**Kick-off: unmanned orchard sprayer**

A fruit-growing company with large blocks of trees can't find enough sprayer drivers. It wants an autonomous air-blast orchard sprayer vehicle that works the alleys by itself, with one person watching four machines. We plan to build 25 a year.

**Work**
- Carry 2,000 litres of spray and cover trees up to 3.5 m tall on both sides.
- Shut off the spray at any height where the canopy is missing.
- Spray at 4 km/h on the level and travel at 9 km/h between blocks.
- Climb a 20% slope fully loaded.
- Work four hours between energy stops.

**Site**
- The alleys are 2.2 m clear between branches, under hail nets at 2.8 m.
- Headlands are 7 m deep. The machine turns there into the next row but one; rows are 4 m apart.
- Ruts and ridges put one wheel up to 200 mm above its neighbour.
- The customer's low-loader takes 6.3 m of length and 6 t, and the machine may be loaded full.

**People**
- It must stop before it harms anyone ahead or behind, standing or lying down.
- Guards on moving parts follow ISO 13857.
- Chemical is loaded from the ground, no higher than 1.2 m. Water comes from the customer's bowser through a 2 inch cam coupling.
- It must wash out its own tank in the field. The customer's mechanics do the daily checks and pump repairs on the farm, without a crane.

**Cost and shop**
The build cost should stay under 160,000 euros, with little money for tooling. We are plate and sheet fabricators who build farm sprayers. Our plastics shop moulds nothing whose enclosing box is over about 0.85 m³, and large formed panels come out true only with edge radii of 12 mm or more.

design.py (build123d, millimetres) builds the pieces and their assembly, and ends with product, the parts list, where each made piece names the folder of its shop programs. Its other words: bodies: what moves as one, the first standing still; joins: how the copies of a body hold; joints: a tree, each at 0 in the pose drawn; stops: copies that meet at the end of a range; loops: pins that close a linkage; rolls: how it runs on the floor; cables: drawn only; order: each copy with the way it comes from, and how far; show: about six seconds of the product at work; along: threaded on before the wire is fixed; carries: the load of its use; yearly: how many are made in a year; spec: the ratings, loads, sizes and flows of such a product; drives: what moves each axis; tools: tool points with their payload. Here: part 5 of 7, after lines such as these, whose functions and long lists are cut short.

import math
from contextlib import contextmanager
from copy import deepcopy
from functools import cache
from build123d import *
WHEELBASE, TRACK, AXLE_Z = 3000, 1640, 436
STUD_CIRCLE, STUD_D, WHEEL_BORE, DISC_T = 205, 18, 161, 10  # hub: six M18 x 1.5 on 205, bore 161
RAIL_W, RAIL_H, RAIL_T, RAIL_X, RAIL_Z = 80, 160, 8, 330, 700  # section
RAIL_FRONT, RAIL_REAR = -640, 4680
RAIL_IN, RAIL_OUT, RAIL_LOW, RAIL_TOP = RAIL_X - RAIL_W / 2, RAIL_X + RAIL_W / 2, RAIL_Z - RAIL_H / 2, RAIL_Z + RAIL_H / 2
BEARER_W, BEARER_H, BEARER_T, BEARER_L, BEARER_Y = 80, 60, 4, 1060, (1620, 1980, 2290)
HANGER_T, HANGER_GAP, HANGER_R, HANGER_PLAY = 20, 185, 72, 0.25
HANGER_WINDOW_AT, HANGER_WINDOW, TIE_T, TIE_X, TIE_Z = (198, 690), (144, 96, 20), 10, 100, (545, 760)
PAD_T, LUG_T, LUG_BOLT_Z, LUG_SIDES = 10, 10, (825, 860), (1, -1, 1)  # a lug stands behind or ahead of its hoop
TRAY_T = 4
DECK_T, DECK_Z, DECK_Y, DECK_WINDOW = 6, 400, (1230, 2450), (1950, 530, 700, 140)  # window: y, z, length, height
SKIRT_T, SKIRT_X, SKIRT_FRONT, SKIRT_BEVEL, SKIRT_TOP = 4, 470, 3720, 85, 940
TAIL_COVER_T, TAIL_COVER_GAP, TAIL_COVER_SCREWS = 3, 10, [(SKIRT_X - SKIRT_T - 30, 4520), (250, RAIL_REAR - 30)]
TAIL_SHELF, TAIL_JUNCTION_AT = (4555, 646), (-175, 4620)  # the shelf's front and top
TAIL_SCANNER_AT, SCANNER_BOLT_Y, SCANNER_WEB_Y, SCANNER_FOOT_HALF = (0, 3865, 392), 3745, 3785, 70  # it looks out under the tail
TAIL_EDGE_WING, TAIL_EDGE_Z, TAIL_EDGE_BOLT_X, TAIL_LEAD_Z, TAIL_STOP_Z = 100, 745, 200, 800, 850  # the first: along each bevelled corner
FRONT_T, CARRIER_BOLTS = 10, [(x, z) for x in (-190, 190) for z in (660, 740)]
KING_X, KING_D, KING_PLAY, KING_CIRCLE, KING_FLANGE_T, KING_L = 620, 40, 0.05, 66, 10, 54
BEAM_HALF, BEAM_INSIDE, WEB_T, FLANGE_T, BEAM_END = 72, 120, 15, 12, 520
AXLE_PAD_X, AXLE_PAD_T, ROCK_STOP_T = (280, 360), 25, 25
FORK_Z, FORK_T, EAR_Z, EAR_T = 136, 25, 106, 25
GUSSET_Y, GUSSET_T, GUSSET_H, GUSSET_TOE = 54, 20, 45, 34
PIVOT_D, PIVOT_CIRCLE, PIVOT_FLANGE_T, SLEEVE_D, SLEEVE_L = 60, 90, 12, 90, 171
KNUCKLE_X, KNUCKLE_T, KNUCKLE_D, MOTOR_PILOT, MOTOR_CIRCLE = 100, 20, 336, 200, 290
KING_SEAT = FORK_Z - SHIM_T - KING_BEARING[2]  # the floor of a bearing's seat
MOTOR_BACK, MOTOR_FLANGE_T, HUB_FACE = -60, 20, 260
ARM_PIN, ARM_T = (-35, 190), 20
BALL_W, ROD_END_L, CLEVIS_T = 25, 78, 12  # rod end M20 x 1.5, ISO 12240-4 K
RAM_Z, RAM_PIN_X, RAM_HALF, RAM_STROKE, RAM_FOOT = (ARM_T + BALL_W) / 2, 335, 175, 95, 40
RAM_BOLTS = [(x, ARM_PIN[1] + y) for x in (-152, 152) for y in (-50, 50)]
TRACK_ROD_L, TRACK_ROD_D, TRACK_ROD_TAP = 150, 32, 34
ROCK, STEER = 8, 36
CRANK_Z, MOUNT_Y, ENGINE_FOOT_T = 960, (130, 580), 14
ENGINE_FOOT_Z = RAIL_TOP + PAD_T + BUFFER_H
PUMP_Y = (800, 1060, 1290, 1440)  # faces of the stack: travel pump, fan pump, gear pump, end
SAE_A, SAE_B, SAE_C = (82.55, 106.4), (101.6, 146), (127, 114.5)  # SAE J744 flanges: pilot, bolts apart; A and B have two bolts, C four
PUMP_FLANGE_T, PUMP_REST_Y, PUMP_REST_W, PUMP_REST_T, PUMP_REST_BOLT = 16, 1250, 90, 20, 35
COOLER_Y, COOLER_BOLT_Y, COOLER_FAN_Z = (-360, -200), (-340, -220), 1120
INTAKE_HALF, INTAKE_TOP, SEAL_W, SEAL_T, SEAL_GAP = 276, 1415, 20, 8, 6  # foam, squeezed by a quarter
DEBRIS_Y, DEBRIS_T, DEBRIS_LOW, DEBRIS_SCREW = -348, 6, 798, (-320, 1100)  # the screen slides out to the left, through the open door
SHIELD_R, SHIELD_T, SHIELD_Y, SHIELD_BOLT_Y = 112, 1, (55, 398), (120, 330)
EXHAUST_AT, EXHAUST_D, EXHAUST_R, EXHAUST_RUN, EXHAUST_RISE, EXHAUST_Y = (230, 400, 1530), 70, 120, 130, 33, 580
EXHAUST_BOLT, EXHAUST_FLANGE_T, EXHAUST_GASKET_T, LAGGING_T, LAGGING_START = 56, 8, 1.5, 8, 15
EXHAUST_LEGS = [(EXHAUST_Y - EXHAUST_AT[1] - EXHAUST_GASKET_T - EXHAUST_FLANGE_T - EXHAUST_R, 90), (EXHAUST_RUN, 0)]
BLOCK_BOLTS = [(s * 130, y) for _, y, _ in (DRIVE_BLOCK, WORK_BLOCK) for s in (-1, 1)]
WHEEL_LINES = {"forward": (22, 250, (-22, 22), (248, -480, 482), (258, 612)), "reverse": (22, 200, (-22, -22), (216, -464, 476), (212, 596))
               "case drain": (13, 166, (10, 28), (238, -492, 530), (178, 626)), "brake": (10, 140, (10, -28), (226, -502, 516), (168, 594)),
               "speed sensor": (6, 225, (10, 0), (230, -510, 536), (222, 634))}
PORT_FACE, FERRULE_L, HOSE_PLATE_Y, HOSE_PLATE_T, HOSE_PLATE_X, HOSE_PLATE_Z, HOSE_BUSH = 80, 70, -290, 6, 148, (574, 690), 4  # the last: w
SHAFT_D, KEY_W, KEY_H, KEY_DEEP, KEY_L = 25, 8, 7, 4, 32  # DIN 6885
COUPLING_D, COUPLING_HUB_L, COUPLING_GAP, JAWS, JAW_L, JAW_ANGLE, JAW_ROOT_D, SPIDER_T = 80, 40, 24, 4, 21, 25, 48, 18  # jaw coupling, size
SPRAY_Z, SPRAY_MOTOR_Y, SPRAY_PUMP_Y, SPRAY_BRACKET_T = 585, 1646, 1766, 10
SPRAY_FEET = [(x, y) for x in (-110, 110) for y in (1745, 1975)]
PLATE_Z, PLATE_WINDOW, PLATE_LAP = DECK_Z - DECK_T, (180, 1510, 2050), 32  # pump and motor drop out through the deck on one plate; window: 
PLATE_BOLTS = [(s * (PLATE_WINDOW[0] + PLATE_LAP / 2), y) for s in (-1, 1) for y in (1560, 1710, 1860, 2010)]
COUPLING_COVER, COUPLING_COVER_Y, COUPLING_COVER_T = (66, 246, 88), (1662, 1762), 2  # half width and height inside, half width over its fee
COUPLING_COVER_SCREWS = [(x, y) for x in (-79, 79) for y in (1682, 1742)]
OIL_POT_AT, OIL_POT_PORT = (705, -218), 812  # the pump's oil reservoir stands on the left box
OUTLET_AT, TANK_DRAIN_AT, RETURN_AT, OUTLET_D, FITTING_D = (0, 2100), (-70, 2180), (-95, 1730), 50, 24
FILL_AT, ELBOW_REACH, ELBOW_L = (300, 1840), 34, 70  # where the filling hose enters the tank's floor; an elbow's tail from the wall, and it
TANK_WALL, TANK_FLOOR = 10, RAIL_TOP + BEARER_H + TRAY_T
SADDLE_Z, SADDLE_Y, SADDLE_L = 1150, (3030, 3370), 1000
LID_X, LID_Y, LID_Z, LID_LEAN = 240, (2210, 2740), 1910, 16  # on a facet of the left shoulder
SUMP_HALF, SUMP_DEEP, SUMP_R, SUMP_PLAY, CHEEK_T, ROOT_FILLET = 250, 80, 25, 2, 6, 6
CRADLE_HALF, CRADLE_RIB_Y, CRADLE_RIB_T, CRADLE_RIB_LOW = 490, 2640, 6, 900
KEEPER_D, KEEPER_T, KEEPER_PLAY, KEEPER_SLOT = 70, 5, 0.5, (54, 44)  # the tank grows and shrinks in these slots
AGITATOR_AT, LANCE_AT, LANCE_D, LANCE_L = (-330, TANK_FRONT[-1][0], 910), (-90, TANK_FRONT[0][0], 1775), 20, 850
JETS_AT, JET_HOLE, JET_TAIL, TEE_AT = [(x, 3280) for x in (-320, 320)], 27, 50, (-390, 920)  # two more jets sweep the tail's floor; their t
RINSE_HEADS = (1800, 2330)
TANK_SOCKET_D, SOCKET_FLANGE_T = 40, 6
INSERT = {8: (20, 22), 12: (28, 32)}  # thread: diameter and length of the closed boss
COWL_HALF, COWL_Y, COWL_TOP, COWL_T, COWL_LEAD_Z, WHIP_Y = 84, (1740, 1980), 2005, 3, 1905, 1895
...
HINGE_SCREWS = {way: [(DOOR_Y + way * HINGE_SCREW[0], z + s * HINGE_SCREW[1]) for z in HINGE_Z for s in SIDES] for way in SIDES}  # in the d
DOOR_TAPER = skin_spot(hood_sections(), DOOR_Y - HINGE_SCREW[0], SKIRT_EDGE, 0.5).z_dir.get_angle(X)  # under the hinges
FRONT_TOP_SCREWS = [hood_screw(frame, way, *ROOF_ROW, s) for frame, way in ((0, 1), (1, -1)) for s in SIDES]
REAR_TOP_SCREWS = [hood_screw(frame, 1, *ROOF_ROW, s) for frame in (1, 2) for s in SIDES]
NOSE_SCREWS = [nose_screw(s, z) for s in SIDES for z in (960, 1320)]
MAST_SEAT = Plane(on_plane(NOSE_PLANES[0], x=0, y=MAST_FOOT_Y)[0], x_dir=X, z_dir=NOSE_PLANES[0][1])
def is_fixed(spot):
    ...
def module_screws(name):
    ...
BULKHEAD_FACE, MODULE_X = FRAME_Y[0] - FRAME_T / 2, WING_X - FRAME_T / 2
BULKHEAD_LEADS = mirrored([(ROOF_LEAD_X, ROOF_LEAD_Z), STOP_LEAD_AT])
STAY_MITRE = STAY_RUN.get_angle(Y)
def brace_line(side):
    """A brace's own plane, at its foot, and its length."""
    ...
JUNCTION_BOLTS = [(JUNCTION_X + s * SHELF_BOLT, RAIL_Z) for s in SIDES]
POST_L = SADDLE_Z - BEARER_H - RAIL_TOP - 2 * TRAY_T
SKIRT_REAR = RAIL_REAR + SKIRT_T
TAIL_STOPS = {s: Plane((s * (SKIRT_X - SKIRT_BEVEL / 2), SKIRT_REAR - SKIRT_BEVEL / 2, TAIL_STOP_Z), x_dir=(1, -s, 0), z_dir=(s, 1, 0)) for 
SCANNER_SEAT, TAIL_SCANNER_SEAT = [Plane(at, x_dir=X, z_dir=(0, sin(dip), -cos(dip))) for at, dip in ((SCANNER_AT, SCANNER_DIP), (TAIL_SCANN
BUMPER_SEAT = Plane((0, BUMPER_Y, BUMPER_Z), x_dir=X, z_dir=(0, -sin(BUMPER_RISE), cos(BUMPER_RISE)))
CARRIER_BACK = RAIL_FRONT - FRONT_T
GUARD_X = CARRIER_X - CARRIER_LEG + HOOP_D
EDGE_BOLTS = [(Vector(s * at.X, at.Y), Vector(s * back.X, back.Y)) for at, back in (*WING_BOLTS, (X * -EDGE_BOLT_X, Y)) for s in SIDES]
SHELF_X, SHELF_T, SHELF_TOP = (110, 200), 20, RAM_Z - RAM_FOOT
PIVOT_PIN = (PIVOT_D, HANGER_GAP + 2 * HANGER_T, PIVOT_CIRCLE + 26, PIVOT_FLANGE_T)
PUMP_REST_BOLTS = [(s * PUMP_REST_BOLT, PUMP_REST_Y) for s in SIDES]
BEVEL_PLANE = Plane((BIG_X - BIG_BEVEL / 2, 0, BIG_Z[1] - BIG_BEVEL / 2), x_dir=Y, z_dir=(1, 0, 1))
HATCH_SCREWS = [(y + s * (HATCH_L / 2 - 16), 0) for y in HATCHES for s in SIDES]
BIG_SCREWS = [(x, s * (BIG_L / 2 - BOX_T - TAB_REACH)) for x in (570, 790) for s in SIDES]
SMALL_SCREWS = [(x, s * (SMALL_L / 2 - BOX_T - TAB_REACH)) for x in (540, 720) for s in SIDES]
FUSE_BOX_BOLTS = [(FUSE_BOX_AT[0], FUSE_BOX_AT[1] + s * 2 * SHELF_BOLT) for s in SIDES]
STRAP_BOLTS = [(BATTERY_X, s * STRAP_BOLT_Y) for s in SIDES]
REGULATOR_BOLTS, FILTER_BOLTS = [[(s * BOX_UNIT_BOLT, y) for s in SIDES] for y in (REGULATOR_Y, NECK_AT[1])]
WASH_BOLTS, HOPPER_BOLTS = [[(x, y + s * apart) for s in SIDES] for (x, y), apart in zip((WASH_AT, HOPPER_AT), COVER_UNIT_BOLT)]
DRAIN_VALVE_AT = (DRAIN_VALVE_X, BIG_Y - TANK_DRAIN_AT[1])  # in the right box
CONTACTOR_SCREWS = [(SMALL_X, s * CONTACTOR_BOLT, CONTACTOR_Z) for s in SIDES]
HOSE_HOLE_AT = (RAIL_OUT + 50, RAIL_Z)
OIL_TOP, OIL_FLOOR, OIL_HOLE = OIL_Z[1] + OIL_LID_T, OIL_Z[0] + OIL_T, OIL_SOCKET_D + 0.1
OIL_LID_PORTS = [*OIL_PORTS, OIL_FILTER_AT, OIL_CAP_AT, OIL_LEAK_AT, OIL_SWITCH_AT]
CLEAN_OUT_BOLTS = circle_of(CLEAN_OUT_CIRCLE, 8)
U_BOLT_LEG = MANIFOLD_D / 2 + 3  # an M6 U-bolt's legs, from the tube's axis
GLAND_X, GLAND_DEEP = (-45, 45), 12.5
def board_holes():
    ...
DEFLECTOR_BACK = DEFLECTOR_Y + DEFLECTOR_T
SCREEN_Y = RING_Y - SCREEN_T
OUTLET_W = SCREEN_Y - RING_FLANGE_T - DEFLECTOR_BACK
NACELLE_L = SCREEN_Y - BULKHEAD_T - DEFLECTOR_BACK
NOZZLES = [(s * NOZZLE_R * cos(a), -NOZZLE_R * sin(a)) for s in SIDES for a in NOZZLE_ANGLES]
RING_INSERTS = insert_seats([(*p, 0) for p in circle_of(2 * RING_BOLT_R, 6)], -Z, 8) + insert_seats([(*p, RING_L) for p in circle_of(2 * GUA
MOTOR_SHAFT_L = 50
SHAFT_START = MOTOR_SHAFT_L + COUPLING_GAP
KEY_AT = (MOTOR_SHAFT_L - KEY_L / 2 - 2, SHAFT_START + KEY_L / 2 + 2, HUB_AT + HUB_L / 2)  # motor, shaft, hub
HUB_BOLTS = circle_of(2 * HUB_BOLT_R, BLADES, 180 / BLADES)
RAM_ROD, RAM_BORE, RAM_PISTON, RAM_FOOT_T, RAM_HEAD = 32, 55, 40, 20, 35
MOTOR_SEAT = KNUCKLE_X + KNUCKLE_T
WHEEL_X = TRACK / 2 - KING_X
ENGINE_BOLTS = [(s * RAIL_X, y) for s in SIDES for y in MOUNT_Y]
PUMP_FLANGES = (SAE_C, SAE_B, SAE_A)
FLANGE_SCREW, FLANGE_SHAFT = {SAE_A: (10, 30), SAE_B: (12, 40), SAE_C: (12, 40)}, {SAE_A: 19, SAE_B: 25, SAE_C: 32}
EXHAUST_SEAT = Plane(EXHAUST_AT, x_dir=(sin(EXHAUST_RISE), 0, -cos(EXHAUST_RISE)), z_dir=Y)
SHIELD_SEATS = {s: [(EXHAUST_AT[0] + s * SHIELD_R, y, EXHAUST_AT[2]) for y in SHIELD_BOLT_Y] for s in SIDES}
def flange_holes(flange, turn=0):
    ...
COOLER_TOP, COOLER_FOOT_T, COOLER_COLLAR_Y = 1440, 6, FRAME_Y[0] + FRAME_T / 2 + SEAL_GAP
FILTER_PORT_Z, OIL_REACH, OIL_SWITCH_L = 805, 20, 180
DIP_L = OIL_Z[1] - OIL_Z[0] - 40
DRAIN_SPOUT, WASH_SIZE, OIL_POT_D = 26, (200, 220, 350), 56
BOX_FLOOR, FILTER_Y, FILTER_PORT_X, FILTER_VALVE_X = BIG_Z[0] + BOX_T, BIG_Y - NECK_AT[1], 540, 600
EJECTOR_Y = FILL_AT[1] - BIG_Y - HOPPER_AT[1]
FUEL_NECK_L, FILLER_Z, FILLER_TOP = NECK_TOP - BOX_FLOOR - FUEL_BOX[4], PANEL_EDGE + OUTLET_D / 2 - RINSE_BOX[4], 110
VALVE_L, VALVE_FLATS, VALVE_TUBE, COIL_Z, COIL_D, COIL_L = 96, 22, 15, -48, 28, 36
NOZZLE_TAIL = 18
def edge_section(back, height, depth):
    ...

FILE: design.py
def make_tail_edge():
    """Lies on the tail skirt and runs round both its bevelled corners."""
    corner, r = SKIRT_X - SKIRT_BEVEL, 8 + SKIRT_T  # the skirt's bend
    run = r * math.tan(math.radians(22.5))
    out = (TAIL_EDGE_WING + run) * cos(45)
    start = Plane((corner + out, -out, 0), x_dir=Z, z_dir=(-1, 1, 0))
    with BuildPart() as edge:
        with BuildSketch(start):
            edge_section(0, *TAIL_EDGE)
        sweep(path=start.from_local_coords(bent_line([(TAIL_EDGE_WING, 45), (2 * (corner - run), 45), (TAIL_EDGE_WING, 0)], r)))
        for s in SIDES:
            barrel((s * TAIL_EDGE_BOLT_X, 0, 0), Y, 14, 8, CUT)
    return edge.part


SONAR_L = 62


def make_sonar():
    return revolved([(0, -SONAR_L - 4), (4, -SONAR_L - 4), (4, -SONAR_L), (SONAR_D / 2 - 3, -SONAR_L), (SONAR_D / 2, 10 - SONAR_L), (SONAR_D / 2, 0), (20, 0), (20, 6), (13, 6), (13, 4), (0, 4)])


def make_isolator():
    with BuildPart() as switch:
        turned([(0, -46), (10.5, -46), (11, -16), (11, 0), (32, 0), (32, 10), (26, 16), (0, 16)])
        block(-9, 9, -36, 36, 16, 44, 6)
    return switch.part


def make_stop_body():
    return revolved([(0, -13), (11, -13), (11, 0), (14.75, 0), (14.75, 10), (13.6, 11), (9.2, 11), (9.2, 5), (0, 5)])


def make_stop_head():
    return revolved([(0, 10), (9, 10), (9, 20), (19, 20), (20, 21.5), (20, 29), (17, 36), (10, 39), (0, 39)])


def make_stop_contacts():
    with BuildPart() as contacts:
        block(-14.75, 14.75, -14.75, 14.75, -13, -19, 2)
        for s in SIDES:
            block(s * 0.15, s * 9.85, -19, 19, -19, -47)
    return contacts.part


# ---------------------------------------------------------------- placing: each copy is listed with its body, its joins and its step of the order

PLACES, BODIES, JOINS, CABLES = {}, {}, [], []
ORDER, WHERE = [[]], [(Location(), "frame")]


def facing(at, z, x=None):
    return Plane(Vector(at), x_dir=x, z_dir=z).location


def here(point):
    return (WHERE[-1][0] * Pos(*point)).position


def heading(way):
    return here(way) - here((0, 0, 0))


def listed(vector):
    return [round(v, 4) + 0.0 for v in vector]


@contextmanager
def within(at=Location(), body=None):
    WHERE.append((WHERE[-1][0] * at, body or WHERE[-1][1]))
    yield
    WHERE.pop()


def copy(name, at=Location(), body=None):
    PLACES.setdefault(name, []).append(WHERE[-1][0] * at)
    BODIES.setdefault(body or WHERE[-1][1], []).append(label := f"{name}-{len(PLACES[name])}")
    return label


def step(copies, come, travel, then=()):
    """then: further moves on the way out."""
    way = heading(Vector(come).normalized())
    ORDER[-1].append({"put": copies, **({"path": [listed(way * travel), *(listed(heading(move)) for move in then)]} if then else {"from": listed(way), "travel": travel})})
    return copies


def put(name, at=Location(), come=Z, travel=300, **joins):
    """One copy; weld=[...] and the like name what it is joined to."""
    label = step([copy(name, at)], come, travel)[0]
    JOINS.extend([label, other, how] for how, others in joins.items() for other in others)
    return label


def put_all(name, points, out, travel, then=(), **joins):
    """Copies that stand on the points with their z along out, and come from there."""
    labels = step([copy(name, facing(p, out)) for p in points], out, travel, then)
    JOINS.extend([label, other, how] for label in labels for how, others in joins.items() for other in others)
    return labels


def bolt(d, length, points, out, *then):
    return put_all(f"M{d} x {length} flange bolt", points, out, length + 2, then)


def nut(points, out):
    return put_all("M6 flange nut", points, out, 20)


def button(length, points, out):
    return put_all(f"M6 x {length} button screw", points, out, length + 2)


def unit(names, at, come, travel, bodies=()):
    """The parts of one bought unit."""
    return step([copy(name, at, body) for name, body in zip(names, [*bodies, *[None] * len(names)])], come, travel)


def spin_welded(seats, into, way_out=()):
    """The large inserts go in through the open end of a section of the tank."""
    for face, d in seats:
        name, way, then = ("Large insert", -face.z_dir, way_out) if d == 12 else ("Small insert", face.z_dir, [])
        JOINS.append([*step([copy(name, face.location)], way, INSERT[d][1], then), into, "weld"])


@contextmanager
def aside(name, come, travel, *then):
    ORDER.append([])
    yield
    steps = ORDER.pop()
    ORDER[-1].append({"group": name, "steps": steps})
    step(["@" + name], come, travel, then)


def at_z(points, z):
    return [(x, y, z) for x, y in points]


def side(s, y):
    """Where the things of one side are laid out: x points outward, and y = 0 lies at y."""
    return Pos(0, y, 0) * Rot(0, 0, 90 - 90 * s)


def fan_axis(y):
    return facing((0, y, FAN_Z), Y, X)


HAND = {-1: "right", 1: "left"}
AXLES = {"front": Pos(0, 0, AXLE_Z), "rear": Pos(0, WHEELBASE, AXLE_Z) * Rot(0, 0, 180)}
JOINTS, LOOPS, DRIVES, STOPS, WHEELS = [], [], [], [], []


def joint(name, kind, on, at, axis, **more):
    JOINTS.append({"name": name, "type": kind, "on": on, "moves": name, "at": listed(here(at)), "axis": listed(heading(axis)), **more})


def drive(name, by, rated, peak, speed, brake=False):
    DRIVES.append({"joint": name, "by": by, "rated": rated, "peak": peak, "speed": speed, "brake": brake})


def frame_weldment():
    """MAG-welded in a jig."""
    rails = step([copy("Rail", Pos(s * RAIL_X, 0, RAIL_Z) * Rot(0, 90 - 90 * s, 0)) for s in SIDES], Z, 200)
    rail = dict(zip(SIDES, rails))
    for y in (0, WHEELBASE):
        hangers = [put("Hanger", Pos(0, y + s * (HANGER_GAP + HANGER_T) / 2, AXLE_Z), -Z, weld=rails) for s in SIDES]
        for s in SIDES:
            put("Hanger tie", Pos(s * TIE_X, y, 0), weld=hangers)
    plates = {put("Hose plate", side(s, y), -Z, weld=[rail[s]]): side(s, y) for y in (HOSE_PLATE_Y, WHEELBASE - HOSE_PLATE_Y) for s in SIDES}
    put("Front plate", Pos(0, RAIL_FRONT, RAIL_Z), -Y, weld=rails)
    deck = put("Pump deck", come=-Z, weld=rails)
    skirt = put("Tail skirt", come=Y, travel=900, weld=rails)
    put("Tail shelf", Pos(0, 0, TAIL_SHELF[1]), -Z, weld=[skirt, *rails])
    for (x, y), way in zip(mirrored(TAIL_COVER_SCREWS), (X, Y, Y, -X)):
        put("Hood tab", facing((x, y, SKIRT_TOP), Z, way), travel=50, weld=[skirt])
    for s in SIDES:
        for y, z, turn in [*((y, RAIL_TOP, 0) for y in (*MOUNT_Y, PUMP_REST_Y)), (WHEELBASE, RAIL_LOW, 180)]:
            put("Mount pad", Pos(s * RAIL_X, y, z) * Rot(0, turn, 0), Z * cos(turn), weld=[rail[s]])
        put("Rock stop", side(s, 0), -Z, weld=[rail[s]])
        for y, way in zip(FRAME_Y, LUG_SIDES):
            put("Hoop lug", Pos(s * RAIL_X, y + way * (FRAME_T + LUG_T) / 2, RAIL_TOP), weld=[rail[s]])
        put("Air unit lug", side(s, APRON_Y) * Pos(0, 0, RAIL_TOP), weld=[rail[s]])
    bearers = [put("Bearer", Pos(0, y, RAIL_TOP), weld=rails) for y in BEARER_Y]
    for s in SIDES:
        put("Sump cheek", Pos(s * (SUMP_HALF + SUMP_PLAY + CHEEK_T / 2), 0, RAIL_TOP), weld=bearers[1:])
    put("Tank tray", Pos(0, 0, TANK_FLOOR - TRAY_T), weld=bearers)
    tray = put("Rinse tray", Pos(0, 0, RAIL_TOP), weld=rails)
    beams = []
    for y in SADDLE_Y:
        posts = [put("Post", Pos(s * RAIL_X, y, RAIL_TOP + TRAY_T), weld=[tray]) for s in SIDES]
        beams.append(put("Saddle beam", Pos(0, y, RAIL_TOP + TRAY_T + POST_L), weld=posts))
    rib = put("Cradle rib", Pos(0, CRADLE_RIB_Y, 0), weld=rails)
    put("Cradle", weld=[bearers[-1], rib, *beams])
    for s in SIDES:
        put("Valve panel", side(s, PANEL_Y) * Pos(PANEL_X, 0, 0), X * s, weld=beams)
    for t in SIDES:
        step([copy("Window trim", facing((x, y + t * (HANGER_GAP + HANGER_T) / 2, z), Y, X)) for x, z in mirrored([HANGER_WINDOW_AT]) for y in (0, WHEELBASE)], Y * t, 30)
    for plate, at in plates.items():
        with within(at):
            for d, *_, (x, z) in WHEEL_LINES.values():
                put_all(f"Hose bush {d}", [(x, -HOSE_PLATE_T / 2, z)], -Y, 15, press=[plate])


def knuckle_place(s):
    return Pos(s * KING_X, 0, 0) * Rot(0, 90 - 90 * s, 0)


def corner(end, s):
    """The name of the corner that lies at s on that axle."""
    return f"{end} {HAND[s if end == 'front' else -s]}"


ALONG_X = facing((0, 0, 0), X, Y)


def axle(end):
    beam, ram = WHERE[-1][1], f"{end} steering"
    web_y = (BEAM_INSIDE + WEB_T) / 2
    with aside(f"{end} beam", Z, 300):
        webs = [put("Axle web", Pos(0, -web_y, 0))]
        flanges = [put("Axle flange", Pos(0, 0, s * (BEAM_HALF - FLANGE_T / 2)), Y, weld=webs) for s in SIDES]
        webs.append(put("Axle web", Pos(0, web_y, 0), Y, weld=flanges))
        sleeve = put("Pivot sleeve", Rot(90, 0, 0), Y, weld=webs)
        put_all("Axle pad", [(s * sum(AXLE_PAD_X) / 2, 0, BEAM_HALF) for s in SIDES], Z, 100, weld=[*webs, flanges[1]])
        for s in SIDES:
            for t in SIDES:
                put("Fork plate", knuckle_place(s) * Pos(0, 0, s * t * (FORK_Z + FORK_T / 2)), Z * t, weld=webs)
            put("Cylinder shelf", Pos(s * RAM_BOLTS[2][0], 0, SHELF_TOP), Y, weld=webs[1:])
    for s in SIDES:
        put_all("Pivot bush", [(0, s * SLEEVE_L / 2, 0)], Y * s, 60, press=[sleeve])
    for s in SIDES:
        name = corner(end, s)
        joint(f"{name} knuckle", "hinge", beam, (s * KING_X, 0, 0), Z, range=[-STEER, STEER])
        with within(knuckle_place(s)):
            with within(body=f"{name} knuckle"), aside(f"{name} knuckle", X, 300):
                plate = put("Knuckle plate", facing((KNUCKLE_X, 0, 0), X, Y * s))
                ears = [put("Knuckle ear", facing((0, 0, t * (EAR_Z + EAR_T / 2)), Z * t, X), -X, weld=[plate]) for t in SIDES]
                for t in SIDES:
                    put("Ear gusset", facing((0, t * GUSSET_Y, s * (EAR_Z + EAR_T)), Z * s, X), Z * s, 100, weld=[plate, ears[s > 0]])
                for z in (0, s * 2 * RAM_Z):
                    put("Steering arm", Pos(0, 0, z), -X, weld=[plate])
                for t, ear in zip(SIDES, ears):
                    rings = unit(["Kingpin outer ring", "Kingpin inner ring"], facing((0, 0, t * KING_SEAT), Z * t, X), Z * t, 40, (None, beam))
                    JOINS.append([rings[0], ear, "press"])
                    put("Kingpin seal", facing((0, 0, t * (EAR_Z + EAR_T)), Z * t), Z * t, 20, press=rings[:1])
            for t in SIDES:
                put("Kingpin shim", facing((0, 0, t * FORK_Z), Z * -t), -Y, 150)
                with within(facing((0, 0, t * (FORK_Z + FORK_T)), Z * t, X)):
                    put("Kingpin", travel=KING_L + 5)
                    bolt(8, 30, at_z(circle_of(KING_CIRCLE, 4, 45), KING_FLANGE_T), Z)
                    put("Grease nipple", Pos(0, 0, KING_FLANGE_T), travel=10)
    pin_y = ARM_PIN[1]
    joint(ram, "slide", beam, (0, pin_y, RAM_Z), X, range=[-RAM_STROKE, RAM_STROKE])
    cylinder = unit(["Cylinder case", "Cylinder rod"], Pos(0, pin_y, RAM_Z), Z, 200, (None, ram))
    drive(ram, cylinder, 16000, 25000, 70, True)
    STOPS.extend({"joint": ram, "at": s * RAM_STROKE, "between": cylinder[::-1]} for s in SIDES)
    bolt(12, 40, at_z(RAM_BOLTS, SHELF_TOP + RAM_FOOT_T), Z)
    for s in SIDES:
        name, eyes = corner(end, s), (s * RAM_PIN_X, s * (KING_X + ARM_PIN[0]))
        joint(f"{name} track rod", "hinge", ram, (eyes[0], pin_y, RAM_Z), Z, range=[-20, 20])
        LOOPS.append({"between": [f"{name} track rod", f"{name} knuckle"], "at": listed(here((eyes[1], pin_y, RAM_Z))), "axis": [0, 0, 1]})
        with within(Pos(sum(eyes) / 2, pin_y, RAM_Z), f"{name} track rod"), aside(f"{name} track rod", Y, 100):
            put("Track rod", ALONG_X)
            for t, holder in ((-s, ram), (s, f"{name} knuckle")):
                with aside(f"{name} rod end {'outer' if t == s else 'inner'}", X * t, 40):
                    unit(["Rod end body", "Rod end ball"], facing((t * abs(eyes[1] - eyes[0]) / 2, 0, 0), X * t, Y), X * t, 100, (None, holder))
                    put("Jam nut", facing((t * TRACK_ROD_L / 2, 0, 0), X * t), X * -t, 50)
        for x, cheek, pin, holder in ((eyes[0], CLEVIS_T, "Joint bolt", ram), (eyes[1], ARM_T, "Arm bolt", f"{name} knuckle")):
            with within(body=holder):
                put_all(pin, [(x, pin_y, RAM_Z + BALL_W / 2 + cheek)], Z, 95)
                put_all("Joint nut", [(x, pin_y, RAM_Z - BALL_W / 2 - cheek)], -Z, 35)
        with within(knuckle_place(s) * ALONG_X, f"{name} knuckle"):
            joint(f"{name} wheel", "hinge", f"{name} knuckle", (0, 0, WHEEL_X), Z * (s if end == "front" else -s))
            motor = unit(["Wheel motor case", "Wheel motor hub"], Location(), Z, 250, (None, f"{name} wheel"))
            drive(f"{name} wheel", motor, 2500, 2850, 366, True)  # 560 mL a turn at 305 and 350 bar, 92% efficient; 137 L/min for all four
            bolt(16, 40, at_z(circle_of(MOTOR_CIRCLE, 6, 30), MOTOR_SEAT + MOTOR_FLANGE_T), Z)


BUFFER = ["Buffer foot", "Buffer rubber", "Buffer top"]


def running_gear():
    step([copy("Axle pillar", Pos(s * RAIL_X, WHEELBASE, RAIL_LOW - PAD_T)) for s in SIDES], -Z, 20)
    for end, at in AXLES.items():
        with within(at):
            if end == "front":
                joint("front axle", "hinge", "frame", (0, 0, 0), Y, range=[-ROCK, ROCK], holds_by="load")
                STOPS.extend({"joint": "front axle", "at": -s * ROCK, "between": [f"Axle pad-{k}", f"Rock stop-{k}"]} for k, s in enumerate(SIDES, 1))
            with within(body="front axle" if end == "front" else "frame"), aside(f"{end} axle", -Z, 300):
                axle(end)
            step([copy("Pivot shim", facing((0, s * HANGER_GAP / 2, 0), Y * -s)) for s in SIDES], -Z, 150)
            with within(facing((0, -HANGER_GAP / 2 - HANGER_T, 0), -Y, X)):
                put("Pivot pin", travel=PIVOT_PIN[1] + 5)
                bolt(10, 30, at_z(circle_of(PIVOT_CIRCLE, 3, 90), PIVOT_FLANGE_T), Z)
                put("Grease nipple", Pos(0, 0, PIVOT_FLANGE_T), travel=10)
                step([copy("Grease nipple", facing((0, 0, -PIVOT_PIN[1]), -Z))], -Z, 10, [Y * -200])


def wheels():
    for end, at in AXLES.items():
        for s in SIDES:
            name = corner(end, s) + " wheel"
            with within(at * knuckle_place(s) * ALONG_X, name):
                rim = copy("Rim", Pos(0, 0, WHEEL_X))
                tyre = copy("Tyre", WHERE[-1][0].inverse() * Pos(here((0, 0, WHEEL_X))))
                step([rim, tyre], Z, 400)
                put_all("Wheel nut", at_z(circle_of(STUD_CIRCLE, 6), HUB_FACE + DISC_T), Z, 35)
            WHEELS.append([name, tyre])


def key_on(at, d=SHAFT_D, deep=KEY_DEEP, name="Shaft key"):
    return put(name, facing((d / 2 - deep, 0, at), X, Z), X, 20)


def coupling_hub(key_at, shaft_end, way):
    """Keyed on a shaft whose end points that way along z."""
    key_on(key_at)
    put("Coupling hub", facing((0, 0, shaft_end), Z * way, X), Z * way, 60)
    put("Set screw", facing((SHAFT_D / 2 - KEY_DEEP + KEY_H + 10, 0, shaft_end - way * COUPLING_HUB_L / 2), X), X, 30)


def coupling_on_shaft():
    coupling_hub(KEY_AT[1], SHAFT_START, -1)
    put("Coupling spider", Pos(0, 0, SHAFT_START - COUPLING_GAP / 2), -Z, 40)


def coupled_motor(name, body, flange, turn=0):
    """Its hub's jaws slide into the spider; turn is the angle from the keyways to its flange."""
    with aside(name.lower(), -Z, 90):
        motor = step([copy(f"{name} case", Rot(0, 0, turn)), copy(f"{name} shaft", body=body)], Z, 100)
        with within(body=body):
            coupling_hub(KEY_AT[0], MOTOR_SHAFT_L, 1)
    bolt(*FLANGE_SCREW[flange], at_z(flange_holes(flange, turn), -PUMP_FLANGE_T), -Z)
    return motor


def pump_deck():
    for name in ("Drive valve block", "Work valve block"):
        put(name, travel=500)
    bolt(10, 20, at_z(BLOCK_BOLTS, DECK_Z - DECK_T), -Z)


def spray_pump():
    """It goes in last, from below, and comes out the same way for new diaphragms."""
    shaft = facing((0, SPRAY_MOTOR_Y, SPRAY_Z), Y, Z)
    with aside("pump on its plate", -Z, 380):
        put("Motor bracket", Pos(0, SPRAY_MOTOR_Y, SPRAY_Z), weld=[put("Pump plate", Pos(0, 0, PLATE_Z))])
        with aside("spray pump", Y, 300):
            step([copy("Spray pump case"), copy("Spray pump crank", shaft, "spray pump")], Z, 100)
            with within(shaft, "spray pump"):
                coupling_on_shaft()
        bolt(12, 25, at_z(SPRAY_FEET, PLATE_Z - DECK_T), -Z)
        with within(shaft):
            joint("spray pump", "hinge", "frame", (0, 0, 0), Z)
            drive("spray pump", coupled_motor("Spray motor", "spray pump", SAE_A, 90), 190, 240, 3240)  # 100 mL a turn at 140 and 175 bar, 86% efficient; 54 L/min
        put("Coupling cover", Pos(0, 0, PLATE_Z))
        button(10, at_z(COUPLING_COVER_SCREWS, PLATE_Z + COUPLING_COVER_T), Z)
    bolt(8, 16, at_z(PLATE_BOLTS, PLATE_Z - DECK_T), -Z)


EXHAUST_END = EXHAUST_SEAT.offset(EXHAUST_GASKET_T + EXHAUST_FLANGE_T).from_local_coords(bent_line(EXHAUST_LEGS, EXHAUST_R) @ 1)
EXHAUST_WAY = -EXHAUST_SEAT.y_dir


def engine_bay():
    rests = [(s * RAIL_X, PUMP_REST_Y) for s in SIDES]
    for x, y in (*ENGINE_BOLTS, *rests):
        unit(BUFFER, Pos(x, y, RAIL_TOP + PAD_T), Z, 45)
    with aside("power pack", Z, 1000):
        unit(["Engine", "Engine guard"], Location(), Z, 300)
        put("Heat shield", Pos(EXHAUST_AT[0], 0, EXHAUST_AT[2]))
        for s, seats in SHIELD_SEATS.items():
            bolt(6, 12, [X * s * SHIELD_T + at for at in seats], X * s)
        for name, y, flange in zip(("Travel pump", "Fan pump", "Gear pump"), PUMP_Y, PUMP_FLANGES):
            put(name, come=Y, travel=60)
            for s in SIDES:
                bolt(*FLANGE_SCREW[flange], [(x, y + PUMP_FLANGE_T, CRANK_Z + z) for x, z in flange_holes(flange) if x * s > 0], Y, X * s * 300)
        put("Pump rest", Pos(0, PUMP_REST_Y, ENGINE_FOOT_Z), -Z)
        bolt(10, 35, at_z(PUMP_REST_BOLTS, ENGINE_FOOT_Z), -Z)
    for s, points in zip(SIDES, (ENGINE_BOLTS[:2], ENGINE_BOLTS[2:])):
        bolt(12, 25, at_z(points, ENGINE_FOOT_Z + ENGINE_FOOT_T), Z, X * s * 300)
    bolt(12, 30, at_z(rests, ENGINE_FOOT_Z + PUMP_REST_T), Z)
    with within(EXHAUST_SEAT.location):
        put("Exhaust gasket", travel=30)
        with within(Pos(0, 0, EXHAUST_GASKET_T)):
            with aside("exhaust", Z, 500):
                pipe = put("Exhaust pipe", Pos(0, 0, EXHAUST_FLANGE_T), weld=[put("Exhaust flange")])
            bolt(8, 20, [(s * EXHAUST_BOLT, 0, EXHAUST_FLANGE_T) for s in SIDES], Z)
            ORDER[-1].append({"put": [tape := copy("Lagging", Pos(0, 0, EXHAUST_FLANGE_T))], "in_place": "wound"})
            JOINS.append([tape, pipe, "tie"])
    with aside("cooler", -Y, 50, Z * 800):
        put("Cooler seal", come=-Y, travel=50, glue=[put("Cooler")])
    for s in SIDES:
        bolt(8, 16, [(s * RAIL_X, y, RAIL_TOP + COOLER_FOOT_T) for y in COOLER_BOLT_Y], Z, X * s * 300)
    put("Debris screen", come=X, travel=620)
    put("Wing screw", facing((INTAKE_HALF + SEAL_W + 3, *DEBRIS_SCREW), X, Z), X, 15)


def driver_box(s):
    with within(facing((PANEL_X, 0, HOUSING_Z), -X, -Y)):
        put("Driver gasket", travel=50)
        with within(Pos(0, 0, GASKET_GAP)):
            with aside(f"{HAND[s]} valve driver", Z, 50):
                put("Driver housing")
                put("Driver board", Pos(0, 0, BOARD_DEEP) * Rot(0, 180, 0), -Z, 40)
                put_all("Board screw", at_z(board_holes(), BOARD_DEEP - BOARD_T), -Z, 12)
                for x in GLAND_X:
                    put("Cable gland", facing((x, -HOUSING_W / 2, GLAND_DEEP), -Y, X), -Y, 15)
                    put("Gland nut", facing((x, 4 - HOUSING_W / 2, GLAND_DEEP), Y, X), Y, 10)
            bolt(6, 16, [(t * HOUSING_EAR, 0, HOUSING_EAR_T) for t in SIDES], Z)


VALVE_TOP = MANIFOLD_Z - MANIFOLD_D / 2 - 1


def valve_rows():
    for s in SIDES:
        with within(side(s, PANEL_Y)):
            with aside(f"{HAND[s]} valve row", X, 100):
                put("Manifold", Pos(MANIFOLD_X, 0, MANIFOLD_Z))
                for t, name in ((-s, "Manifold inlet"), (s, "Manifold plug")):
                    put(name, facing((MANIFOLD_X, t * MANIFOLD_L / 2, MANIFOLD_Z), Y * t, Z), Y * t, 20)
            step([copy("U bolt", facing((MANIFOLD_X, t * U_BOLT_Y, MANIFOLD_Z), X, Z)) for t in SIDES], X, 70)
            nut([(PANEL_X, t * U_BOLT_Y, MANIFOLD_Z + u * U_BOLT_LEG) for t in SIDES for u in SIDES], -X)
            bodies, coils = [step([copy(name, Pos(MANIFOLD_X, y, VALVE_TOP)) for y in VALVE_Y], -Z, travel) for name, travel in (("Valve body", 15), ("Valve coil", VALVE_L + COIL_Z + 2))]
            JOINS.extend([*pair, "press"] for pair in zip(coils, bodies))  # a clip holds the coil on its core tube
            driver_box(s)


def tanks():
    """The spray tank's sections are fused with a hot plate, in a jig that holds their skins in line, and the beads are dressed flush; fittings are spin-welded."""
    step([copy("Hose tee", facing((TEE_AT[0], CRADLE_RIB_Y + CRADLE_RIB_T, TEE_AT[1]), Y, X))], Y, JET_TAIL + 10, [Z * -60, X * -600])
    put_all("Jet nut", [(TEE_AT[0], CRADLE_RIB_Y, TEE_AT[1])], -Y, JET_TAIL)
    with aside("rinse tank", Y, 760, Z * 500):
        rinse = put("Rinse tank")
        spin_welded(RINSE_INSERTS, rinse)
        put("Tank elbow", facing(RINSE_PORT, -X, -Y), -X, 20, weld=[rinse])
        put_all("Tank socket", [RINSE_DRAIN_AT], -Z, 20, weld=[rinse])
        put_all("Rinse plug", [Vector(RINSE_DRAIN_AT) - Z * SOCKET_FLANGE_T], -Z, 20)
    bolt(8, 16, at_z(RINSE_BOLTS, RAIL_TOP), -Z)
    with within(Pos(*RINSE_FILLER_AT, RINSE_BOX[4])):
        put("Filler pipe", travel=100, weld=[rinse])
        put("Tank cap", Pos(RINSE_FILLER_REACH, 0, FILLER_TOP), travel=20)
    with aside("spray tank", Z, 1200):
        sections = []
        for name, seats, mouth in zip(("front", "middle", "rear", "tail"), TANK_INSERTS, (1, -1, 0, -1)):
            way_out = [Y * 500 * mouth]
            with aside(f"tank {name}", Y, 300):
                sections.append(put(f"Tank {name}", weld=sections[-1:]))
                spin_welded(seats, sections[-1], way_out)
                if name == "tail":
                    step([copy("Floor jet", Pos(*at, SADDLE_Z + TANK_WALL)) for at in JETS_AT], Z, JET_TAIL + INSERT[12][1], way_out)
                    put_all("Jet nut", at_z(JETS_AT, SADDLE_Z), -Z, JET_TAIL)
        front, middle, rear, tail = sections
        JOINS.extend([section, bed, "rests"] for section, bed in ((front, "Tank tray-1"), (middle, "Tank tray-1"), (tail, "Cradle-1")))  # sump and keepers hold it there
        put_all("Tank outlet", at_z([OUTLET_AT, TANK_DRAIN_AT], TANK_FLOOR - SUMP_DEEP), -Z, 20, weld=[middle])
        put_all("Tank fitting", [(*RETURN_AT, TANK_FLOOR)], -Z, 20, weld=[front])
        put("Tank elbow", facing((*FILL_AT, TANK_FLOOR), -Z, X), -Z, 20, weld=[front])
        put_all("Tank socket", [AGITATOR_AT, LANCE_AT], -Y, 20, weld=[front])
        for name, at, travel in (("Agitator", AGITATOR_AT, 160), ("Rinse lance", LANCE_AT, LANCE_L + 10)):
            put(name, facing(Vector(at) - Y * SOCKET_FLANGE_T, -Y, -Z), -Y, travel)
        for y in RINSE_HEADS:  # through the front filling hole
            moves = [X * (LID_X - LANCE_AT[0]), Y * (min(LID_Y, key=lambda lid: abs(lid - y)) - y), Z * 400]
            put_all("Rinse head", [(LANCE_AT[0], y, LANCE_AT[2] - LANCE_D / 2)], -Z, 110, moves)
        for seat, section in zip(LID_SEATS, (middle, rear)):
            with within(seat.location):
                put("Lid ring", travel=30, weld=[section])
                if section == middle:
                    put("Strainer")
                put("Lid", travel=30)
                put("Lid cap", travel=30)
        out = LEVEL_SPOT.z_dir
        bung = put("Sender bung", LEVEL_SPOT.location, out, 20, press=[front])
        put("Tank sender", LEVEL_SPOT.location, out, 60, press=[bung])
        with aside("sender cowl", out, 150):
            put("Sender cowl")
            put_all("Whip antenna", [(0, WHIP_Y, COWL_TOP)], Z, 30)
            put_all("Antenna nut", [(0, WHIP_Y, COWL_TOP - 2 * COWL_T)], -Z, 30)
        put_all("Pod washer", [p + out * 6 for p in LEVEL_BOLTS], out, 130)
        put_all("Pod screw", [p + out * (6 + WASHER_T) for p in LEVEL_BOLTS], out, 130)
        for s in SIDES:
            with within(side(s, POD_Y) * Pos(POD_X, 0, 0)):
                with aside(f"{HAND[s]} sonar", X, 50):
                    put("Sonar pod")
                    put_all("Sonar", [(POD_DEEP, 0, SONAR_Z)], X, 70)
                    put_all("Sonar nut", [(POD_DEEP - 14, 0, SONAR_Z)], -X, 80)
                put_all("Pod washer", [X * 6 + foot for foot in POD_FEET], X, 120)
                put_all("Pod screw", [X * (6 + WASHER_T) + foot for foot in POD_FEET], X, 120)
    for s in SIDES:
        *ahead, behind = [face.origin for seats in TANK_INSERTS for face, d in seats if d == 12 and face.origin.X * s > 0]
        for feet, then in ((ahead, [X * s * 600]), ([behind], [Z * -270, X * s * 600])):
            put_all("Tank keeper", feet, -Z, 20, then)
            bolt(12, 25, [at - Z * KEEPER_T for at in feet], -Z, *then)


def welded_box(name, length, t, screws=(), top=0, lead_hole=None):
    """A folded tray between two end plates, with tabs for its cover."""
    tray = put(f"{name} tray")
    ends = {s: put(f"{name} end", Pos(0, s * (length - t) / 2, 0), Y * s, weld=[tray]) for s in SIDES}
    for x, y in screws:
        s = 1 if y > 0 else -1
        put("Hood tab", facing((x, y, top - t), Z, Y * s), travel=50, weld=[ends[s]])
    for s in SIDES if lead_hole else ():
        put_all("Box grommet", [(lead_hole[0], s * length / 2, lead_hole[1])], Y * s, 10)
    return [tray, *ends.values()]

def big_boxes():
    """The left one holds the diesel and carries the filling station; the right one holds suction filter, valve bank and drain valve."""
    for s in SIDES:
        with within(side(s, BIG_Y)):
            with aside(f"{HAND[s]} box", X, 700):
                welded_box("Big", BIG_L, BOX_T, BIG_SCREWS, BIG_Z[1], HOSE_HOLE_AT)
                with within(Pos(FUEL_X, 0, BOX_FLOOR)):
                    if s > 0:
                        with aside("fuel tank", Z, 450):
                            fuel = put("Fuel tank")
                            spin_welded(FUEL_INSERTS, fuel)
                            put_all("Fuel neck", [(*FUEL_NECK_AT, FUEL_BOX[4])], Z, 20, weld=[fuel])
                            bung = put_all("Sender bung", [(*FUEL_PORT_AT, FUEL_BOX[4])], Z, 20, press=[fuel])
                            put_all("Fuel sender", [(*FUEL_PORT_AT, FUEL_BOX[4])], Z, 280, press=bung)
                    else:
                        put("Regulator", Pos(0, REGULATOR_Y, 0) * Rot(0, 0, 180), travel=450)
                        put("Suction filter", Pos(0, NECK_AT[1], 0), travel=450)
                    bolt(8, 16, at_z(FUEL_BOLTS if s > 0 else [*REGULATOR_BOLTS, *FILTER_BOLTS], -BOX_T), -Z)
                if s < 0:
                    put("Drain valve", Pos(*DRAIN_VALVE_AT, BOX_FLOOR), travel=400)
                    put_all("Drain nut", [(*DRAIN_VALVE_AT, BIG_Z[0])], -Z, 50)
                    put_all("Drain cap", [(*DRAIN_VALVE_AT, BOX_FLOOR - DRAIN_SPOUT)], -Z, 20)
            bolt(8, 16, [(RAIL_OUT + BOX_T, y, RAIL_Z) for y in BIG_BOLTS], X, Z * 70, X * 700)
            with aside(f"{HAND[s]} box cover", Z, NECK_TOP - BIG_Z[1] + BOX_T + 2, X * 600):
                cover = put("Fuel cover" if s > 0 else "Big cover")
                with within(BEVEL_PLANE.location):
                    put_all("Clinch nut", at_z(HATCH_SCREWS, -BOX_T), -Z, 10, press=[cover])
                    step([copy("Hatch", Pos(y, 0, 0)) for y in HATCHES], Z, 30)
                    button(10, at_z(HATCH_SCREWS, HATCH_T), Z)
                if s > 0:
                    for name, at in (("Wash tank", WASH_AT), ("Oil reservoir", OIL_POT_AT), ("Induction hopper", HOPPER_AT)):
                        hopper = put(name, Pos(*at, BIG_Z[1]))
                    bolt(8, 16, at_z([*WASH_BOLTS, *HOPPER_BOLTS, OIL_POT_AT], BIG_Z[1] - BOX_T), -Z)
                    with within(Pos(*HOPPER_AT, BIG_Z[1])):
                        put("Lid cap", Pos(0, 0, HOPPER_SIZE[2] - 36), travel=30)
                        put("Fill cap", facing((EJECTOR_X[1], EJECTOR_Y, EJECTOR_Z), X, Y), X, 50, clamp=[hopper])
            button(10, at_z(BIG_SCREWS, BIG_Z[1]), Z)
            put("Tank cap" if s > 0 else "Filter lid", Pos(*NECK_AT, NECK_TOP), travel=20)


def battery_box():
    with within(side(-1, SMALL_Y)):
        floor = SMALL_Z[0] + BOX_T
        with aside("battery box", X, 500):
            welded_box("Battery", SMALL_L, BOX_T, SMALL_SCREWS, SMALL_Z[1], LEAD_HOLE_AT)
            put("Fuse box", Pos(*FUSE_BOX_AT, floor) * Rot(0, 0, 90), travel=400)
            bolt(6, 12, at_z(FUSE_BOX_BOLTS, SMALL_Z[0]), -Z)
            put_all("Isolator", [(ISOLATOR_AT[0], -SMALL_L / 2, ISOLATOR_AT[1])], -Y, 50)
            put_all("Panel nut", [(ISOLATOR_AT[0], BOX_T - SMALL_L / 2, ISOLATOR_AT[1])], Y, 50)
            put("Contactor box", facing((SMALL_X - BOX_T, 0, CONTACTOR_Z), -X, Y), travel=200)
            button(12, CONTACTOR_SCREWS, X)
            put("Battery", Pos(BATTERY_X, 0, floor), travel=400)
            put("Battery strap", Pos(BATTERY_X, 0, floor + STRAP_LIFT), travel=400)
            bolt(6, 16, at_z(STRAP_BOLTS, floor + STRAP_LIFT + BOX_T), Z)
            nut(at_z(STRAP_BOLTS, SMALL_Z[0]), -Z)
        bolt(8, 16, [(RAIL_OUT + BOX_T, y, RAIL_Z) for y in SMALL_BOLTS], X)
        put("Battery cover", travel=50)
        button(10, at_z(SMALL_SCREWS, SMALL_Z[1]), Z)


def oil_tank():
    """It is washed out through the clean-out hole after welding."""
    plug, glass = (*OIL_PLUG_AT, OIL_FLOOR - OIL_SOCKET_L), (BIG_X, *OIL_GLASS_AT)
    with aside("oil tank", X, 700):
        with within(Pos(0, OIL_Y, 0)):
            box = welded_box("Oil", OIL_L, OIL_T)
            put("Oil baffle", Pos(OIL_BAFFLE[0], 0, 0), travel=400, weld=box[:2])
            lid = put("Oil lid", Pos(0, 0, OIL_Z[1]), weld=box)
        put_all("Oil socket", at_z(OIL_LID_PORTS, OIL_TOP), Z, 30, weld=[lid])
        for name, at, out in (("Drain plug", plug, -Z), ("Sight glass", glass, X)):
            put_all("Oil socket", [at], out, 30, weld=box[:1])
            put_all(name, [at], out, 25)
        with within(Pos(*CLEAN_OUT_AT, OIL_TOP)):
            put("Cleaning gasket", travel=30)
            put("Cleaning cover", Pos(0, 0, OIL_GASKET[1]), travel=30)
            bolt(6, 16, at_z(CLEAN_OUT_BOLTS, OIL_GASKET[1] + CLEAN_OUT_T), Z)
    bolt(8, 16, [(RAIL_OUT + OIL_T, y, RAIL_Z) for y in OIL_BOLTS], X, Z * 30, X * 700)
    for name, points, travel in (("Suction fitting", OIL_PORTS, DIP_L), ("Leak oil fitting", [OIL_LEAK_AT], DIP_L), ("Return filter", [OIL_FILTER_AT], DIP_L),
                                 ("Oil switch", [OIL_SWITCH_AT], OIL_SWITCH_L), ("Filler cap", [OIL_CAP_AT], OIL_REACH)):
        put_all(name, at_z(points, OIL_TOP), Z, travel + 5)


def air_weldment():
    foot = put("Air foot", Pos(0, 0, FOOT_TOP - FOOT_T))
    deflector = put("Deflector", fan_axis(DEFLECTOR_Y), weld=[foot])
    with within(fan_axis(DEFLECTOR_BACK)):
        tube = put("Nacelle", weld=[deflector])
        put("Air cone", Pos(0, 0, CONE_H) * Rot(180, 0, 0), weld=[deflector, tube])
        vanes = [put("Vane", Rot(0, 0, a) * Rot(90, 0, 0), weld=[deflector, tube]) for a in VANE_ANGLES]
        put("Nacelle ring", Pos(0, 0, NACELLE_L), weld=[tube])
        for y in HOOP_Y:
            put("Guard hoop", Pos(0, 0, y - DEFLECTOR_BACK) * Rot(0, 0, 270 - HOOP_SWEEP / 2), weld=[v for v, a in zip(vanes, VANE_ANGLES) if sin(a) < 0.9])
        put("Ring flange", Pos(0, 0, OUTLET_W), weld=[foot, *vanes])


def fan_cartridge():
    with aside("fan cartridge", Z, 450):
        put("Bearing housing")
        with aside("fan shaft", Z, 200):
            with within(body="fan"):
                shaft = put("Fan shaft")
            for z, way in zip(BEARING_AT, (-Z, Z)):
                rings = unit(["Bearing outer ring", "Bearing inner ring"], Pos(0, 0, z), way, 110, (None, "fan"))
                JOINS.append([rings[1], shaft, "press"])
            with within(body="fan"):
                coupling_on_shaft()
        put("Bearing cover", Pos(0, 0, CARTRIDGE_L), travel=100)
        bolt(6, 20, at_z(circle_of(COVER_CIRCLE, 4, 45), CARTRIDGE_L + COVER_T), Z)
        joint("fan", "hinge", "frame", (0, 0, 0), Z)
        drive("fan", coupled_motor("Fan motor", "fan", SAE_B), 170, 230, 12000)  # 45 mL a turn at 255 and 345 bar, 93% efficient; 95 L/min
    bolt(10, 35, at_z(circle_of(CARTRIDGE_CIRCLE, 6, 30), CARTRIDGE_FLANGE[1]), Z)


def fan_rotor():
    """Its blades are weighed and spread evenly; it is then balanced in place to G 6.3 of ISO 21940, by M6 screws in the clamp disc as needed."""
    with within(body="fan"):
        key_on(KEY_AT[2], HUB_BORE, HUB_KEY[2], "Hub key")
        put("Fan hub", Pos(0, 0, HUB_AT), travel=100)
        with within(Pos(0, 0, HUB_AT + HUB_L)):
            step([copy("Fan blade", Rot(0, 0, 360 * k / BLADES) * Pos(0, 0, -ROOT_DEEP / 2)) for k in range(BLADES)], Z, 100)
            put("Clamp disc", travel=50)
            put("End washer", Pos(0, 0, CLAMP_T), travel=20)
            bolt(12, 30, [(0, 0, CLAMP_T + END_WASHER[2])], Z)
            put("Spinner", Pos(0, 0, CLAMP_T + SPINNER_H) * Rot(180, 0, 0), travel=50)
            bolt(8, 25, at_z(HUB_BOLTS, CLAMP_T + SPINNER_T), Z)


def air_unit():
    with aside("air unit", Z, 1300):
        with aside("air unit weldment", Z, 100):
            air_weldment()
        with within(fan_axis(DEFLECTOR_BACK)):
            for x, y in NOZZLES:
                step([copy("Nozzle", facing((x, y, 0), Z, (x, y, 0)))], Z, NOZZLE_TAIL + 12, [Vector(x, y, 0) * -0.18, Z * 400])
            put_all("Nozzle nut", at_z(NOZZLES, -DEFLECTOR_T), -Z, 20)  # locks each nozzle as aimed
        put("Outlet screen", fan_axis(SCREEN_Y), Y)
        with within(fan_axis(FAN_MOTOR_Y)):
            fan_cartridge()
        with within(fan_axis(RING_Y)):
            with aside("fan ring", Z, 500):
                spin_welded(RING_INSERTS, put("Fan ring"))
            for s in SIDES:
                bolt(8, 20, [p for p in at_z(circle_of(2 * RING_BOLT_R, 6), -SCREEN_T - RING_FLANGE_T) if p[0] * s > 0], -Z, X * s * 400)
            with within(Pos(0, 0, FAN_MOTOR_Y - RING_Y)):
                fan_rotor()
            put("Fan guard", Pos(0, 0, RING_L), travel=50)
            bolt(8, 16, at_z(circle_of(2 * GUARD_BOLT_R, 6), RING_L + GUARD_T), Z)
    for s in SIDES:
        with within(side(s, APRON_Y)):
            put("Apron", come=X)
            bolt(16, 40, [(x, y - APRON_Y, FOOT_TOP + APRON_T) for x, y in FOOT_BOLTS[2:]], Z, Z * 72, X * 300)
    top = SKIRT_TOP + TAIL_COVER_T
    with aside("tail cover", Y, 8, Z * 9, Y * 700):
        cover = put("Tail cover", Pos(0, 0, SKIRT_TOP))
        put_all("Cable bush", at_z(mirrored([TAIL_LAMP_LEAD]), top + 1.5), Z, 12, press=[cover])
        for at in at_z(mirrored([TAIL_LAMP_AT]), top):
            lamp(at, Z, TAIL_COVER_T, Y)
    bolt(6, 12, at_z(mirrored(TAIL_COVER_SCREWS), top), Z)


def lamp(at, out, wall, shines):
    JOINS.append([*unit(["Lamp body", "Lamp lens"], facing(at, out, shines), out, 50), "glue"])  # bought as one sealed lamp
    bolt(8, 16, [Vector(at) - out * wall], -out)


def stop_button(name, at, wall, *then):
    with within(at):
        parts = unit(["Stop button body", "Stop button head"], Location(), Z, 30, (None, f"{name} stop button"))
        joint(f"{name} stop button", "slide", "frame", (0, 0, 0), -Z, range=[0, 5], holds_by=parts)
        put_all("Panel nut", [(0, 0, -wall)], -Z, 15, then)
        step([copy("Stop button contacts")], -Z, 15, then)


def scanner(seat, come=Z):
    with within(seat.location):
        put("Scanner", come=come, travel=150)
        bolt(6, 16, [(s * SHELF_BOLT, 0, -CARRIER_T) for s in SIDES], -Z)


def tail_guard():
    """Scanner, contact edge and two stop buttons watch the tail as it reverses and swings"""
    with aside("rear scanner", -Z, 200):
        put("Scanner bracket")
        scanner(TAIL_SCANNER_SEAT)
    bolt(8, 16, [(s * RAIL_X, SCANNER_BOLT_Y, RAIL_LOW - CARRIER_T) for s in SIDES], -Z)
    (x, y), top = TAIL_JUNCTION_AT, TAIL_SHELF[1]
    put("Junction box", Pos(x, y, top))
    bolt(6, 16, [(x + s * SHELF_BOLT, y, top - CARRIER_T) for s in SIDES], -Z)
    put_all("Cable bush", [(x, SKIRT_REAR + 1, TAIL_LEAD_Z)], Y, 12, press=["Tail skirt-1"])
    put("Tail edge", Pos(0, SKIRT_REAR, TAIL_EDGE_Z), Y)
    bolt(8, 16, [(s * TAIL_EDGE_BOLT_X, RAIL_REAR, TAIL_EDGE_Z) for s in SIDES], -Y)
    for s, seat in TAIL_STOPS.items():
        stop_button(f"rear {HAND[s]}", seat.location, SKIRT_T, seat.to_local_coords(seat.origin + Z * 200))


def front_carrier():
    with aside("carrier", -Y, 300):
        carrier = [put("Carrier")]
        put("Carrier shelf", SCANNER_SEAT.location, -Y, weld=carrier)
        put("Scanner guard", facing((GUARD_X, CARRIER_BACK - CARRIER_T, GUARD_Z), -Y, -Z), -Y, weld=carrier)
        with within(BUMPER_SEAT.location):
            bar = put("Bumper", weld=carrier)
            for s in SIDES:
                put("Bumper stay", facing((s * CARRIER_X, BUMPER / 2, 0), Z * s, X * s), weld=[bar, *carrier])
            put("Safety edge", come=-Y)
            for at, back in EDGE_BOLTS:
                bolt(6, 25, [at + back * BUMPER / 2], back)
        scanner(SCANNER_SEAT, Y)
        put_all("Plate grommet", [(0, CARRIER_BACK, RAIL_Z)], Y, 15)
        for s in SIDES:
            put_all("Cable bush", [(s * CARRIER_X, *LAMP_HOLE_AT)], X * s, 12, press=carrier)
            lamp((s * CARRIER_X, *LAMP_AT), X * s, CARRIER_T, -Y)
    bolt(10, 20, [(x, CARRIER_BACK - CARRIER_T, z) for x, z in CARRIER_BOLTS], -Y)
    put("Junction box", facing((JUNCTION_X, RAIL_FRONT, RAIL_Z), Y, X), -Z)
    bolt(6, 25, [(x, CARRIER_BACK - CARRIER_T, z) for x, z in JUNCTION_BOLTS], -Y)


def hood_frame():
    with aside("hood frame", Z, 1100):
        hoops = [put("Middle hoop", Pos(0, FRAME_Y[1], 0))]
        stays = [put("Stay", Pos(s * sum(STAY_X) / 2, sum(FRAME_Y[:2]) / 2, STAY_Z) * Rot(0, 90 - 90 * s, 0) * Rot(0, 0, -STAY_MITRE), -Y, weld=hoops) for s in SIDES]
        hoops.insert(0, put("Bulkhead", Pos(0, FRAME_Y[0], 0), -Y, weld=stays))
        spines = [put("Spine", Pos(s * SPINE_X, 0, HOOP_LINTEL - SPINE / 2), -Z, 100, weld=hoops[1:]) for s in SIDES]
        hoops.append(put("Rear hoop", Pos(0, FRAME_Y[2], 0), weld=spines))
        for s, spine in zip(SIDES, spines):
            put("Bridge pillar", Pos(s * SPINE_X, PILLAR_Y, HOOP_LINTEL), weld=[spine])
            put(f"Brace {HAND[s]}", brace_line(s)[0].location, -Z, 300, weld=[hoops[1], spine])
            for z in HINGE_Z:
                put("Hinge tab", facing((s * (HOOD_HALF - HOOD_WALL - TAB_SINK), DOOR_Y + HINGE_SCREW[0], z), X * s, Y), -Y, 50, weld=[hoops[1]])
        seat = put("Mast seat", come=-Y, weld=hoops[:1])
        for s in SIDES:
            put("Wing", Pos(s * WING_X, 0, 0), -Y, weld=hoops[:1])
        for name, spots in (("Hood tab", [*SIDE_SCREWS[-1], *SIDE_SCREWS[1], *FRONT_TOP_SCREWS, *REAR_TOP_SCREWS]),
                            ("Angle tab", [*KEEPERS[-1], *KEEPERS[1]]), ("Nose tab", NOSE_SCREWS)):
            for spot in spots:
                k = min(range(3), key=lambda k: abs(FRAME_Y[k] - spot.origin.Y))
                wall = NOSE_WALL if name == "Nose tab" else HOOD_WALL
                put(name, spot.offset(-wall - TAB_SINK).location, -spot.x_dir, 50, weld=[hoops[k]])
    put("Cable bush", MAST_SEAT.offset(-NOSE_WALL - TAB_SINK).location, MAST_SEAT.z_dir, 20, press=[seat])
    put_all("Plate grommet", [(x, BULKHEAD_FACE, z) for x, z in BULKHEAD_LEADS], -Y, 15)
    for y, way in zip(FRAME_Y, LUG_SIDES):
        for s in SIDES:
            bolt(8, 16, [(s * RAIL_X, y - way * FRAME_T / 2, z) for z in LUG_BOLT_Z], Y * -way, X * s * 500)
    for name, (s, z, *_) in MODULES.items():
        put(name, facing((s * MODULE_X, MODULE_Y, z), X * -s, Y * -s), -Y)
        bolt(6, 12, [(s * (MODULE_X - MODULE_EAR_T), *at) for at in module_screws(name)], X * -s)


def hood_screws(spots):
    for spot in spots:
        if is_fixed(spot):
            put_all("Panel washer", [spot.origin], spot.z_dir, 10)
        else:
            put_all("Hood collar", [spot.offset(-HOOD_WALL - TAB_SINK).origin], spot.z_dir, 10)
        button(12, [spot.offset(WASHER_T + COLLAR_PLAY * (not is_fixed(spot))).origin], spot.z_dir)


def door(s):
    name, out = f"{HAND[s]} door", X * s
    latches = {f"{HAND[s]} {level} latch": spot for level, spot in zip(("lower", "upper"), LATCHES[s])}
    with within(body=name), aside(name, out, 400):
        put(f"Door {HAND[s]}")
        hinges, pairs = [], []
        for z in HINGE_Z:
            with within(facing((s * (HOOD_HALF + HINGE_OUT), DOOR_Y, z), Z * s, out) * Rot(0, 0, -DOOR_TAPER)):
                hinges.append(step([copy("Hinge fixed leaf", Rot(0, 0, DOOR_TAPER), "frame"), copy("Hinge moving leaf")], X, 50))
                button(16, [(HINGE_T - HINGE_OUT, -HINGE_SCREW[0], t * HINGE_SCREW[1]) for t in SIDES], X)
                nut([(-HINGE_OUT - HOOD_WALL, -HINGE_SCREW[0], t * HINGE_SCREW[1]) for t in SIDES], -X)
        for latch, spot in latches.items():
            with within(spot.location):
                pairs.append(unit(["Latch case", "Latch spindle"], Location(), Z, 30, (None, latch)))
                put_all("Panel nut", [(0, 0, -HOOD_WALL)], -Z, 15)
    button(16, [(s * (HOOD_HALF + HINGE_T), *at) for at in HINGE_SCREWS[1]], out)
    joint(name, "hinge", "frame", (s * (HOOD_HALF + HINGE_OUT), DOOR_Y, HINGE_Z[0]), Z * s, range=[0, DOOR_OPEN], holds_by=hinges[0], after=dict.fromkeys(latches, 90))
    for (latch, spot), pair in zip(latches.items(), pairs):
        step([copy("Latch cam", spot.location, latch)], -spot.z_dir, 15, [Z * -500])
        joint(latch, "hinge", name, spot.origin, spot.z_dir, range=[0, 90], holds_by=pair)


def camera(seat, sheet):
    with within(seat):
        put("Camera", travel=100)
        button(12, [(s * CAMERA_BOLT_X, 0, -sheet) for s in SIDES], -Z)
